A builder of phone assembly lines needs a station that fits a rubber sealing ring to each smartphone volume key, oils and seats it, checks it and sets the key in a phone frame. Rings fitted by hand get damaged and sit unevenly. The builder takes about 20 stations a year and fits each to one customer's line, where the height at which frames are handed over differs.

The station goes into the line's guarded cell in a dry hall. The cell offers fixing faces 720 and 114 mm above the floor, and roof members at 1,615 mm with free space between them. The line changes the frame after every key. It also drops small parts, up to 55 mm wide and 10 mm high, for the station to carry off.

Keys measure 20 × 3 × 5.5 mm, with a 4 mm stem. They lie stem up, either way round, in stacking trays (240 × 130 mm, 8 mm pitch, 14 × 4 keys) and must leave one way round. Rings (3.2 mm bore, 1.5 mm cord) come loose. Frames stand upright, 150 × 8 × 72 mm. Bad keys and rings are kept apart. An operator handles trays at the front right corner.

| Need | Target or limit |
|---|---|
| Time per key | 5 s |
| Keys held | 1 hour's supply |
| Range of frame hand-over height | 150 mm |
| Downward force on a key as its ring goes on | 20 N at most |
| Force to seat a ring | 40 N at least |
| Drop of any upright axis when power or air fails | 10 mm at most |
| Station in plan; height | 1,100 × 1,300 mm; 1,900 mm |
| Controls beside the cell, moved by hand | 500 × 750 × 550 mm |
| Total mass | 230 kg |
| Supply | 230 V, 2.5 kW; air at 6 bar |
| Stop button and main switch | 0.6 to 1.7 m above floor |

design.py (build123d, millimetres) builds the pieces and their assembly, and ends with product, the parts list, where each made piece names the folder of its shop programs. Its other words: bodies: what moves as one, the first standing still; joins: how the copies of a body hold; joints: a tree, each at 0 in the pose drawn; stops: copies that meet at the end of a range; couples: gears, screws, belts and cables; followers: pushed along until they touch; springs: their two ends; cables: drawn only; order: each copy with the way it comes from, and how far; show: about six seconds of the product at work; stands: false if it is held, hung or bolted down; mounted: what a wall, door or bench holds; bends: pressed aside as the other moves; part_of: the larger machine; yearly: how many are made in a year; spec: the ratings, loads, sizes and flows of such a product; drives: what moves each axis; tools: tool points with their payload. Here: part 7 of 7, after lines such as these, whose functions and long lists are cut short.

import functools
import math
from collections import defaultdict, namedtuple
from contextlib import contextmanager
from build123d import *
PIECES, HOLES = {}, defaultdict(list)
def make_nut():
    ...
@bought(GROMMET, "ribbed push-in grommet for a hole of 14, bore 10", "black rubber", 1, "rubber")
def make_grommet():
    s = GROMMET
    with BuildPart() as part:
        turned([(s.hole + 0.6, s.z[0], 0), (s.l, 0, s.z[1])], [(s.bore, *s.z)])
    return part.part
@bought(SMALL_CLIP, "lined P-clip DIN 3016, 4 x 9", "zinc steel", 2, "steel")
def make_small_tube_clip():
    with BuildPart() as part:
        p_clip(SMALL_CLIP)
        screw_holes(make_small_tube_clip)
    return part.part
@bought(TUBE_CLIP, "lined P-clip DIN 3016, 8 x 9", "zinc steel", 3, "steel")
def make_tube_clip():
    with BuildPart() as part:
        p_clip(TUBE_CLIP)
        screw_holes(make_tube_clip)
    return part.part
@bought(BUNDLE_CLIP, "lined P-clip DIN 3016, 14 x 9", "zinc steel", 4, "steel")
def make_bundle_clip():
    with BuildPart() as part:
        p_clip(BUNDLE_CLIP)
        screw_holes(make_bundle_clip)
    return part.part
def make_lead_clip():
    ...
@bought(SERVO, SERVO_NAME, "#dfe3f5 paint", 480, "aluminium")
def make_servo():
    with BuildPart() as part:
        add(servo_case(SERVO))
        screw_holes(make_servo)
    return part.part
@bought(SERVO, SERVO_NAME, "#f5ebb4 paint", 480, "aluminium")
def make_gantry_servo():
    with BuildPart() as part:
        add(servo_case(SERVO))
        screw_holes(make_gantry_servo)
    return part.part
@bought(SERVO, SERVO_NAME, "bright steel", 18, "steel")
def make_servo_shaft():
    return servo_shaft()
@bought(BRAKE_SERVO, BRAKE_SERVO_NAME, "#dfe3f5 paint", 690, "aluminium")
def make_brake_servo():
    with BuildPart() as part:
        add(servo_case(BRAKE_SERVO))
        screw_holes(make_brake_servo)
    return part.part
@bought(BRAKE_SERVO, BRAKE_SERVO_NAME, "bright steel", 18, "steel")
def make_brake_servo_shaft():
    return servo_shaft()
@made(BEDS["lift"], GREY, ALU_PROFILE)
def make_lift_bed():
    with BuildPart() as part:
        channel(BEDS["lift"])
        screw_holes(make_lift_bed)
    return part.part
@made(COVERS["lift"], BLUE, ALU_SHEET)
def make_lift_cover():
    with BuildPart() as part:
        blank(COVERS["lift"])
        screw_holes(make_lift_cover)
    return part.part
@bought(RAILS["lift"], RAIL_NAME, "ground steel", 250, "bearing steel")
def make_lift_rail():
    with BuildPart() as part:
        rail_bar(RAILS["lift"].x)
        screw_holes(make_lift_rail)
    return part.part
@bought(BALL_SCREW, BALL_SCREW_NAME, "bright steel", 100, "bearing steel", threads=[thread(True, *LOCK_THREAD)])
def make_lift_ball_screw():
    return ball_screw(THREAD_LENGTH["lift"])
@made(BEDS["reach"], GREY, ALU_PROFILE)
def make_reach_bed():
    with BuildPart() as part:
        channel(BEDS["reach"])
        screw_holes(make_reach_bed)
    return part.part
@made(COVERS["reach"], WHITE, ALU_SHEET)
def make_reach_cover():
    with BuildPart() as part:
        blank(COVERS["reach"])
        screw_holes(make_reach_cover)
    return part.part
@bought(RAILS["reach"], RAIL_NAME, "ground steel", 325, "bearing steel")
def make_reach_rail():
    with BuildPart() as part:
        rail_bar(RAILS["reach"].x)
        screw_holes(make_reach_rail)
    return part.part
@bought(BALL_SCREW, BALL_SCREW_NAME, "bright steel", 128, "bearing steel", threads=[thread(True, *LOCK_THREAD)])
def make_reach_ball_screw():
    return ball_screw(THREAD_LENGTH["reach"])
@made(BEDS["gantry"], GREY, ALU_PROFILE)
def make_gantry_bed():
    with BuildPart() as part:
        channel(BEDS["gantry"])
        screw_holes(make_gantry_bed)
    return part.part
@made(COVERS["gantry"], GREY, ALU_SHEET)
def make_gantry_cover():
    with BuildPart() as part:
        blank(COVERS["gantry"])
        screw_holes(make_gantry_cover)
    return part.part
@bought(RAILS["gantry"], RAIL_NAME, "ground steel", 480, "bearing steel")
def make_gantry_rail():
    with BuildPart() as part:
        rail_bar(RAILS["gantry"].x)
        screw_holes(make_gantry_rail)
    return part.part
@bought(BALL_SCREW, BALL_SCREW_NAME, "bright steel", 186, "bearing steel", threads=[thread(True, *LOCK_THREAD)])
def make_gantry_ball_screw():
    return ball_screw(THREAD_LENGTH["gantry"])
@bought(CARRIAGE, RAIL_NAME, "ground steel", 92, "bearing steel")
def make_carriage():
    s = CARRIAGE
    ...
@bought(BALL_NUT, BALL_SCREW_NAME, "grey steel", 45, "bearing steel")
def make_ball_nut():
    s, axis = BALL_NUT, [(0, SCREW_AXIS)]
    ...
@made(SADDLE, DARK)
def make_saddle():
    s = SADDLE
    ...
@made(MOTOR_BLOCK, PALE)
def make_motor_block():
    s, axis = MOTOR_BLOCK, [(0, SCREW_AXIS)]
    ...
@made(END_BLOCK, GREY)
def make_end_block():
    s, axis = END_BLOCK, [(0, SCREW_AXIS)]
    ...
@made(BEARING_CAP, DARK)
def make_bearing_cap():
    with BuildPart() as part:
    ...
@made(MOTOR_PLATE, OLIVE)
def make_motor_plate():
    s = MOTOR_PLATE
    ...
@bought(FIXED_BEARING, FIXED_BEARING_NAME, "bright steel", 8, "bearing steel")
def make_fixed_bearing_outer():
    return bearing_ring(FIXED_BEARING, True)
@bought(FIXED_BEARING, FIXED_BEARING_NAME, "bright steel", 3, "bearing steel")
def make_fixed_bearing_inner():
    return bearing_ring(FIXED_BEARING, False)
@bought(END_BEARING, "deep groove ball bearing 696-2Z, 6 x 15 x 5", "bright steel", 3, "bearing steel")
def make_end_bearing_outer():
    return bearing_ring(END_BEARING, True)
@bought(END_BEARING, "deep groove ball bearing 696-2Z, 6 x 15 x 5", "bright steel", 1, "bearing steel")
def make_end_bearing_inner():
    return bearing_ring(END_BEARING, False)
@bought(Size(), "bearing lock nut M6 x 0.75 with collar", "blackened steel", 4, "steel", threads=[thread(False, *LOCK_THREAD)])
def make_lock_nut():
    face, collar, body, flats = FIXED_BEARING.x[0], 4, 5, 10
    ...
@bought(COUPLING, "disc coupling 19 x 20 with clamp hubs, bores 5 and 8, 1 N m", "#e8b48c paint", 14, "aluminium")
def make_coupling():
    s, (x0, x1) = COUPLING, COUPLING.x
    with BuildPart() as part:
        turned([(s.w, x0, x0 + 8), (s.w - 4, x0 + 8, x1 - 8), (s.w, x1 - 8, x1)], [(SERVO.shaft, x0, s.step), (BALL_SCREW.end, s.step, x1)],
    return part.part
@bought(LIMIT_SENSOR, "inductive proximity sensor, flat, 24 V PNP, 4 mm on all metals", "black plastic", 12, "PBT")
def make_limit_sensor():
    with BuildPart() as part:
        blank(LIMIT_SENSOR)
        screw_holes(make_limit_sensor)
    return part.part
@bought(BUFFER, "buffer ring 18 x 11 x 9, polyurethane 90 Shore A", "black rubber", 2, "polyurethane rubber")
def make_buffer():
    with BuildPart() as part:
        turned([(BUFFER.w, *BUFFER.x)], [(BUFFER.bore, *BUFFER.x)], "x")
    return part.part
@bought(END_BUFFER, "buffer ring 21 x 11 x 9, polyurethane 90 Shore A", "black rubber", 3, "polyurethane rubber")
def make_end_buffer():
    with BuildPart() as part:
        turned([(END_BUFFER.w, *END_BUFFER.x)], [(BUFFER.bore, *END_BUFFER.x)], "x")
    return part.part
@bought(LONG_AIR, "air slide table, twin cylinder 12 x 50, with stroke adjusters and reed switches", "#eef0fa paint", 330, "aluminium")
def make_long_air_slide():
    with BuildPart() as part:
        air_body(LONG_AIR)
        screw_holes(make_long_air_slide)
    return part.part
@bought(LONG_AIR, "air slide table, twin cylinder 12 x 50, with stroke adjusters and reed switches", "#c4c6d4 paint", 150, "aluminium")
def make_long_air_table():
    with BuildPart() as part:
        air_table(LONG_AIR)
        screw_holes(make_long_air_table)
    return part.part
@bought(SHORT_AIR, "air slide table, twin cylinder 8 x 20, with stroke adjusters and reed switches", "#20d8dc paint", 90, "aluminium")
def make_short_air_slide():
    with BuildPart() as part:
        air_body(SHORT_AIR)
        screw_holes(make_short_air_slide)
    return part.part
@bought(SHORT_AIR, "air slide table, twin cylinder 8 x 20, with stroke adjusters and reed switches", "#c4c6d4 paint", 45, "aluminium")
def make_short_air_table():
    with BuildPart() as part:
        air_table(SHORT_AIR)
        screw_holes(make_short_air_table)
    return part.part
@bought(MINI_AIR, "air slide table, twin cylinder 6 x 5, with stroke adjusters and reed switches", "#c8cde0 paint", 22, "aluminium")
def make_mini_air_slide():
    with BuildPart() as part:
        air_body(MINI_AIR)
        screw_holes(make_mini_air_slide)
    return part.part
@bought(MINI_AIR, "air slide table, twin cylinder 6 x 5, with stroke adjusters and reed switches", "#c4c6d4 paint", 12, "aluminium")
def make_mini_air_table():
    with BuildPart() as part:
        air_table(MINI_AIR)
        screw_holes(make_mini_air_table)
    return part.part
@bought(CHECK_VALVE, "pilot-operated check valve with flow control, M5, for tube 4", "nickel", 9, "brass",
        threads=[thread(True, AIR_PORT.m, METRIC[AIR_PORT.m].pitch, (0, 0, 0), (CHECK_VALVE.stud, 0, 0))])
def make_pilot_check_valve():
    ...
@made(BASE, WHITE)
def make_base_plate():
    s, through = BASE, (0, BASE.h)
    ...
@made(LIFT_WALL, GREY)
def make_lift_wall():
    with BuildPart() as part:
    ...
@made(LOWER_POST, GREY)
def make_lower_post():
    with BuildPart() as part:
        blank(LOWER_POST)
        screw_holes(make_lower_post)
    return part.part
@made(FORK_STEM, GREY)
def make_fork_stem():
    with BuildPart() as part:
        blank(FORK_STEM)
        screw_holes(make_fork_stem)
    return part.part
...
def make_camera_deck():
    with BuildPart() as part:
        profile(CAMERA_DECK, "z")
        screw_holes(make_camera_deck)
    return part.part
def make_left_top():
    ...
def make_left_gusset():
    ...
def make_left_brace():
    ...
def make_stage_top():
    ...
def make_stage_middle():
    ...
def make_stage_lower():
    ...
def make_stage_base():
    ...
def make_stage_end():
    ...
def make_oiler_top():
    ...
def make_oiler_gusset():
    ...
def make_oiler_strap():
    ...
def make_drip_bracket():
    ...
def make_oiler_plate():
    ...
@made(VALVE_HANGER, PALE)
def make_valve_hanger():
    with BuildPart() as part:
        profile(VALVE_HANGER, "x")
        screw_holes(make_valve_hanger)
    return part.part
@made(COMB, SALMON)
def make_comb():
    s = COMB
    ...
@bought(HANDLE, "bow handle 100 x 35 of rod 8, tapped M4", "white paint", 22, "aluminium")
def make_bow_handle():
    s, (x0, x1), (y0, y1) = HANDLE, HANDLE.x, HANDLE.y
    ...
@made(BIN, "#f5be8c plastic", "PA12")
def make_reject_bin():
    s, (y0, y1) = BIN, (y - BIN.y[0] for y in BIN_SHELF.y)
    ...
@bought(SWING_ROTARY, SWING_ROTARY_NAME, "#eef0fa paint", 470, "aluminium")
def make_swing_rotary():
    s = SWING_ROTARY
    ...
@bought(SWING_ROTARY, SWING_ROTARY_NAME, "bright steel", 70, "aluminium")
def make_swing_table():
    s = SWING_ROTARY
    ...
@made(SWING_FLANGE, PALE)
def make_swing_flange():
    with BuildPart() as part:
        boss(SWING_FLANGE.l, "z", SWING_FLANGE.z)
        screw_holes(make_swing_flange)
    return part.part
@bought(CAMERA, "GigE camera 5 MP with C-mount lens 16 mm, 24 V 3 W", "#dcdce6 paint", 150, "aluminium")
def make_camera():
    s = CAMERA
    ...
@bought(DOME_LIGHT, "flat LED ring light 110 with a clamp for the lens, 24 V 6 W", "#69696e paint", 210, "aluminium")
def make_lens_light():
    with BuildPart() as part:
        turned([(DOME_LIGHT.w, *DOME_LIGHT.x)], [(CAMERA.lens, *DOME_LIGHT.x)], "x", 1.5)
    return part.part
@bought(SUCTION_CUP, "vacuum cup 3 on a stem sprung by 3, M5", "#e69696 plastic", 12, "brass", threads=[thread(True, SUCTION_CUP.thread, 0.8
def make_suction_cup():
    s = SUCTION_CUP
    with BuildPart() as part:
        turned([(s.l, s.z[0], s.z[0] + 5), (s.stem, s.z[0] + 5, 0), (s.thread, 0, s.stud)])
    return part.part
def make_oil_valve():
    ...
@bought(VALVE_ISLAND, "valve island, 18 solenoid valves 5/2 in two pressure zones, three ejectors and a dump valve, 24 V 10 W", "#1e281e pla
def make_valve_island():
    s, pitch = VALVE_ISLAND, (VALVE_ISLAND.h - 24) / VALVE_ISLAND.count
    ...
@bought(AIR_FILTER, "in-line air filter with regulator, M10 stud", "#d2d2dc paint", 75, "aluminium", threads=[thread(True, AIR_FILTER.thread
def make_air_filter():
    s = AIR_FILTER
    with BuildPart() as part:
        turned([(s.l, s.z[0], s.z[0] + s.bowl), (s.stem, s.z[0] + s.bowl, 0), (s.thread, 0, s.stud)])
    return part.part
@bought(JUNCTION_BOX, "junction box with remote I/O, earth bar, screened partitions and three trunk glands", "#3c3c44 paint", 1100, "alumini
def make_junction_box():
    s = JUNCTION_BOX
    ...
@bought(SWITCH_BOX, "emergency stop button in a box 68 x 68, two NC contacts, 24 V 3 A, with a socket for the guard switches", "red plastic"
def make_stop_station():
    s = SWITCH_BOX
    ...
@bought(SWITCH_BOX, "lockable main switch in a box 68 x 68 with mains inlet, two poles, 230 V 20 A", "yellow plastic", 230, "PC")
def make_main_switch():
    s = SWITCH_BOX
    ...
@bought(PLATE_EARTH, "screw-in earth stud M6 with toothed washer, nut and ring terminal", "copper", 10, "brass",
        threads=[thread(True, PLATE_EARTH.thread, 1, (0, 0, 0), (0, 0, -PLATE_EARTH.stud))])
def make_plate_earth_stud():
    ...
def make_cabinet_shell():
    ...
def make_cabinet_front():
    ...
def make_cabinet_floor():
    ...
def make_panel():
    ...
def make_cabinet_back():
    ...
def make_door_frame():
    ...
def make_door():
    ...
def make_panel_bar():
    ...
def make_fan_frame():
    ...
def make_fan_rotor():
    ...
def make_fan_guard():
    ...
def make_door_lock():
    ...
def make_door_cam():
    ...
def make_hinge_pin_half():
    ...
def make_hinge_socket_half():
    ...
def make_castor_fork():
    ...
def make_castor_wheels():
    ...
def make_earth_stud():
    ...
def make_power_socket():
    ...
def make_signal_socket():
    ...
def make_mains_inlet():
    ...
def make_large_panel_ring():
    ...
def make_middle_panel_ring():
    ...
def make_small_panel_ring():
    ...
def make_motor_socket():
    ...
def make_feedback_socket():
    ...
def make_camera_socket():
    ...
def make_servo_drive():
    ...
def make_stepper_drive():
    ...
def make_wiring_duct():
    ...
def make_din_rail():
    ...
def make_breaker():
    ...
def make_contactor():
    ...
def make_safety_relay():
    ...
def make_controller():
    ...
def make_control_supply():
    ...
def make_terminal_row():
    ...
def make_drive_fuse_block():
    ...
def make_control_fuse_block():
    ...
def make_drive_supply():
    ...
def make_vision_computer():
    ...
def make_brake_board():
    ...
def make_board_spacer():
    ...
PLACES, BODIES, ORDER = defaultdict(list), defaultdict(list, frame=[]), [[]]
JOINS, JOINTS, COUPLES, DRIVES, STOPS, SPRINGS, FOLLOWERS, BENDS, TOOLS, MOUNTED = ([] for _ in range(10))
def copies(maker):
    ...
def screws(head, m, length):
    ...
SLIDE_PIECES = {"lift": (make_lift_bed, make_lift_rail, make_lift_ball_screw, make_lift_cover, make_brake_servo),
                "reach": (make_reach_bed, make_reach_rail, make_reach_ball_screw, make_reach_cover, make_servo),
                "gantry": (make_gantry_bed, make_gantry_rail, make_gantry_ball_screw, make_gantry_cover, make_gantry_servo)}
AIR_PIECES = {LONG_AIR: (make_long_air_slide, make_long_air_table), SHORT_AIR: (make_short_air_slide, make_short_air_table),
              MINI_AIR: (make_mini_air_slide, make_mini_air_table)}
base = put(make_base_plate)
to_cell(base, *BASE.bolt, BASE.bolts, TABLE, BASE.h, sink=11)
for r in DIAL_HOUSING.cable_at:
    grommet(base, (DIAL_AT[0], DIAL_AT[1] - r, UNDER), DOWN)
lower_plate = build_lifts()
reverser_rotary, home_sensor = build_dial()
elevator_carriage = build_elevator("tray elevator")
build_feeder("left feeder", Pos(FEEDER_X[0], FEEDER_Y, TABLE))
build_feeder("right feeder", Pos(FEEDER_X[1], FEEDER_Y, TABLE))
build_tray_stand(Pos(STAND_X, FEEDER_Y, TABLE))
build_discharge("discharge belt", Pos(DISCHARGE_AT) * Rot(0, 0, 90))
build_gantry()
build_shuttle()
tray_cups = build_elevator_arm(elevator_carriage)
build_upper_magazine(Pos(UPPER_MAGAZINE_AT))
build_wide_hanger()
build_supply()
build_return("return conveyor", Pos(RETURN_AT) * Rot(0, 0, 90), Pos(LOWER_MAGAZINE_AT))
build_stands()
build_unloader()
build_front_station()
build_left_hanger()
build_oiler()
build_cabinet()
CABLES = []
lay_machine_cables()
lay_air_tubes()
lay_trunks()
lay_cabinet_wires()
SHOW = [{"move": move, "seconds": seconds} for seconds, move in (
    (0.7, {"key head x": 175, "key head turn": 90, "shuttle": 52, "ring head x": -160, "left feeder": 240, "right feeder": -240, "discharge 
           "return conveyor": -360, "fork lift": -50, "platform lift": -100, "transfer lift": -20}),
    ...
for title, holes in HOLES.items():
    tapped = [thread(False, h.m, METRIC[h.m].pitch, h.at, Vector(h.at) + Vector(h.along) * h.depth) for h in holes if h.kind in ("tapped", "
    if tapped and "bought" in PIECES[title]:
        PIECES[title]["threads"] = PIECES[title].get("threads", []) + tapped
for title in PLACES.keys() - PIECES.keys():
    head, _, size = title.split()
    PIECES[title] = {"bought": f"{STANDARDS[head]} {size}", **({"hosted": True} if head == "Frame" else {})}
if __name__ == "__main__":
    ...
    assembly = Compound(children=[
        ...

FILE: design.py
        *copies(make_clamp_plate),  # Clamp plate
        *copies(make_clamp_pusher),  # Clamp pusher
        *copies(make_guide_bar),  # Guide bar
        *copies(make_guide_stop),  # Guide stop
        *copies(make_column_top),  # Column top
        *copies(make_transfer_deck),  # Transfer deck
        *copies(make_transfer_bridge),  # Transfer bridge
        *copies(make_transfer_hanger),  # Transfer hanger
        *copies(make_transfer_arm),  # Transfer arm
        *copies(make_left_top),  # Left top
        *copies(make_left_spine),  # Left spine
        *copies(make_left_gusset),  # Left gusset
        *copies(make_stage_top),  # Stage top
        *copies(make_left_brace),  # Left brace
        *copies(make_stage_middle),  # Stage middle
        *copies(make_stage_lower),  # Stage lower
        *copies(make_stage_base),  # Stage base
        *copies(make_camera_mast),  # Camera mast
        *copies(make_stage_adjuster),  # Stage adjuster
        *copies(make_stage_lid),  # Stage lid
        *copies(make_stage_end),  # Stage end
        *copies(make_stage_foot),  # Stage foot
        *copies(make_oiler_top),  # Oiler top
        *copies(make_oiler_spine),  # Oiler spine
        *copies(make_oiler_gusset),  # Oiler gusset
        *copies(make_oiler_strap),  # Oiler strap
        *copies(make_drip_bracket),  # Drip bracket
        *copies(make_oiler_carriage),  # Oiler carriage
        *copies(make_oiler_plate),  # Oiler plate
        *copies(make_oil_valve),  # Oil valve
        *copies(make_cabinet_floor),  # Cabinet floor
        *copies(make_cabinet_shell),  # Cabinet shell
        *copies(make_panel_bar),  # Panel bar
        *copies(make_cabinet_front),  # Cabinet front
        *copies(make_cabinet_back),  # Cabinet back
        *copies(make_door_frame),  # Door frame
        *copies(make_hinge_pin_half),  # Hinge pin half
        *copies(make_earth_stud),  # Earth stud
        *copies(make_lead_clip),  # Lead clip
        *copies(make_castor_fork),  # Castor fork
        *copies(make_castor_wheels),  # Castor wheels
        *copies(make_nut),  # Nut
        *copies(make_signal_socket),  # Signal socket
        *copies(make_middle_panel_ring),  # Middle panel ring
        *copies(make_power_socket),  # Power socket
        *copies(make_large_panel_ring),  # Large panel ring
        *copies(make_mains_inlet),  # Mains inlet
        *copies(make_small_panel_ring),  # Small panel ring
        *copies(make_motor_socket),  # Motor socket
        *copies(make_feedback_socket),  # Feedback socket
        *copies(make_camera_socket),  # Camera socket
        *copies(make_panel),  # Panel
        *copies(make_servo_drive),  # Servo drive
        *copies(make_stepper_drive),  # Stepper drive
        *copies(make_wiring_duct),  # Wiring duct
        *copies(make_din_rail),  # Din rail
        *copies(make_breaker),  # Breaker
        *copies(make_contactor),  # Contactor
        *copies(make_safety_relay),  # Safety relay
        *copies(make_controller),  # Controller
        *copies(make_control_supply),  # Control supply
        *copies(make_terminal_row),  # Terminal row
        *copies(make_drive_fuse_block),  # Drive fuse block
        *copies(make_control_fuse_block),  # Control fuse block
        *copies(make_board_spacer),  # Board spacer
        *copies(make_brake_board),  # Brake board
        *copies(make_drive_supply),  # Drive supply
        *copies(make_vision_computer),  # Vision computer
        *copies(make_door),  # Door
        *copies(make_hinge_socket_half),  # Hinge socket half
        *copies(make_fan_frame),  # Fan frame
        *copies(make_fan_rotor),  # Fan rotor
        *copies(make_fan_guard),  # Fan guard
        *copies(make_door_lock),  # Door lock
        *copies(make_door_cam),  # Door cam
        *screws("Button", 3, 6),  # Button screw M3x6
        *screws("Button", 3, 8),  # Button screw M3x8
        *screws("Button", 3, 10),  # Button screw M3x10
        *screws("Button", 3, 12),  # Button screw M3x12
        *screws("Button", 3, 14),  # Button screw M3x14
        *screws("Button", 4, 6),  # Button screw M4x6
        *screws("Button", 4, 8),  # Button screw M4x8
        *screws("Button", 4, 10),  # Button screw M4x10
        *screws("Button", 4, 12),  # Button screw M4x12
        *screws("Button", 4, 14),  # Button screw M4x14
        *screws("Button", 4, 16),  # Button screw M4x16
        *screws("Button", 4, 35),  # Button screw M4x35
        *screws("Button", 5, 12),  # Button screw M5x12
        *screws("Button", 5, 20),  # Button screw M5x20
        *screws("Cap", 3, 8),  # Cap screw M3x8
        *screws("Cap", 3, 10),  # Cap screw M3x10
        *screws("Cap", 3, 12),  # Cap screw M3x12
        *screws("Cap", 3, 14),  # Cap screw M3x14
        *screws("Cap", 3, 16),  # Cap screw M3x16
        *screws("Cap", 3, 20),  # Cap screw M3x20
        *screws("Cap", 4, 10),  # Cap screw M4x10
        *screws("Cap", 4, 12),  # Cap screw M4x12
        *screws("Cap", 4, 14),  # Cap screw M4x14
        *screws("Cap", 4, 16),  # Cap screw M4x16
        *screws("Cap", 4, 20),  # Cap screw M4x20
        *screws("Cap", 4, 25),  # Cap screw M4x25
        *screws("Cap", 4, 30),  # Cap screw M4x30
        *screws("Cap", 4, 40),  # Cap screw M4x40
        *screws("Cap", 5, 10),  # Cap screw M5x10
        *screws("Cap", 5, 12),  # Cap screw M5x12
        *screws("Cap", 5, 14),  # Cap screw M5x14
        *screws("Cap", 5, 16),  # Cap screw M5x16
        *screws("Cap", 5, 20),  # Cap screw M5x20
        *screws("Cap", 5, 25),  # Cap screw M5x25
        *screws("Cap", 5, 30),  # Cap screw M5x30
        *screws("Cap", 5, 35),  # Cap screw M5x35
        *screws("Cap", 6, 16),  # Cap screw M6x16
        *screws("Cap", 6, 20),  # Cap screw M6x20
        *screws("Cap", 6, 25),  # Cap screw M6x25
        *screws("Cap", 6, 35),  # Cap screw M6x35
        *screws("Countersunk", 3, 8),  # Countersunk screw M3x8
        *screws("Countersunk", 3, 10),  # Countersunk screw M3x10
        *screws("Countersunk", 3, 14),  # Countersunk screw M3x14
        *screws("Countersunk", 4, 12),  # Countersunk screw M4x12
        *screws("Countersunk", 4, 16),  # Countersunk screw M4x16
        *screws("Frame", 6, 20),  # Frame screw M6x20
        *screws("Frame", 10, 25),  # Frame screw M10x25
        *screws("Set", 3, 5),  # Set screw M3x5
        *screws("Set", 4, 5),  # Set screw M4x5
        *screws("Set", 4, 6),  # Set screw M4x6
        *screws("Set", 4, 8),  # Set screw M4x8
        *screws("Set", 4, 12),  # Set screw M4x12
        *screws("Set", 5, 12),  # Set screw M5x12
        *screws("Set", 5, 25),  # Set screw M5x25
    ])

product = {
    "name": "Sealing-ring assembly station",
    "yearly": 20,
    "part_of": "assembly line cell frame",
    "stands": False,
    "mounted": MOUNTED,  # the cell's frame, whose guards enclose all that moves, also carries the base plate and the lower legs, by the frame screws
    "pieces": dict(sorted(PIECES.items())),
    "bodies": BODIES,
    "joins": JOINS,
    "joints": JOINTS,
    "couples": COUPLES,
    "drives": DRIVES,
    "stops": STOPS,
    "springs": SPRINGS,
    "followers": FOLLOWERS,
    "bends": BENDS,
    "tools": TOOLS,
    "order": ORDER[0],
    # Rails: 230 V 16 A from the main switch on the station through the cabinet's inlet and the breaker to both supplies and the capped front socket.
    # Earth goes from the terminal row to both supplies, shell and door, and by the motor trunk to studs on the base plate and the three hangers.
    # 48 V 62 A from the drive supply through the contactor and a fuse each to nine servo drives (10 A, 30 A peak) and five stepper drives (4.2 A);
    # the motors' rated currents add up to 51 A, and the controller staggers their starts.
    # 24 V 10 A from the control supply through a fuse each to vision computer (6.3 A), remote I/O (4 A), controller, safety relay and brake board (2 A), and fans (0.5 A).
    # The station's stop button and the cell's guard switches lie in series in both channels of the safety relay, which drops
    # the contactor, the servo drives' safe torque off inputs, the brake supply and the air's dump valve; brakes and check valves then hold the lifts.
    # The controller commands all fourteen drives over one field bus.
    # Motor, feedback and camera trunks, each with its own coding, join the cabinet to the junction box; the small front sockets serve touch panel and line. From the box:
    #   servo drives 1 to 9: dial (8.2 A), two lifts, ring head x, y and turn, key head x and turn, shuttle (3.5 A each); a servo's hybrid cable also
    #   carries its encoder, its brake and its slide's two limit sensors; the dial's brake and encoder have a cable of their own, and so has its home sensor;
    #   brake board outputs 1 to 5: dial, two lifts, two tool turns; stepper drives 1 to 5: two feeders, discharge belt, return conveyor, unloader swing;
    #   remote I/O: valve island, both head manifolds, oil valve, reed and pressure switches; vision computer: five cameras and five lights.
    "cables": CABLES,
    "show": SHOW,
    "spec": {"grams": 205000, "volts": 230, "watts": 2500},
}
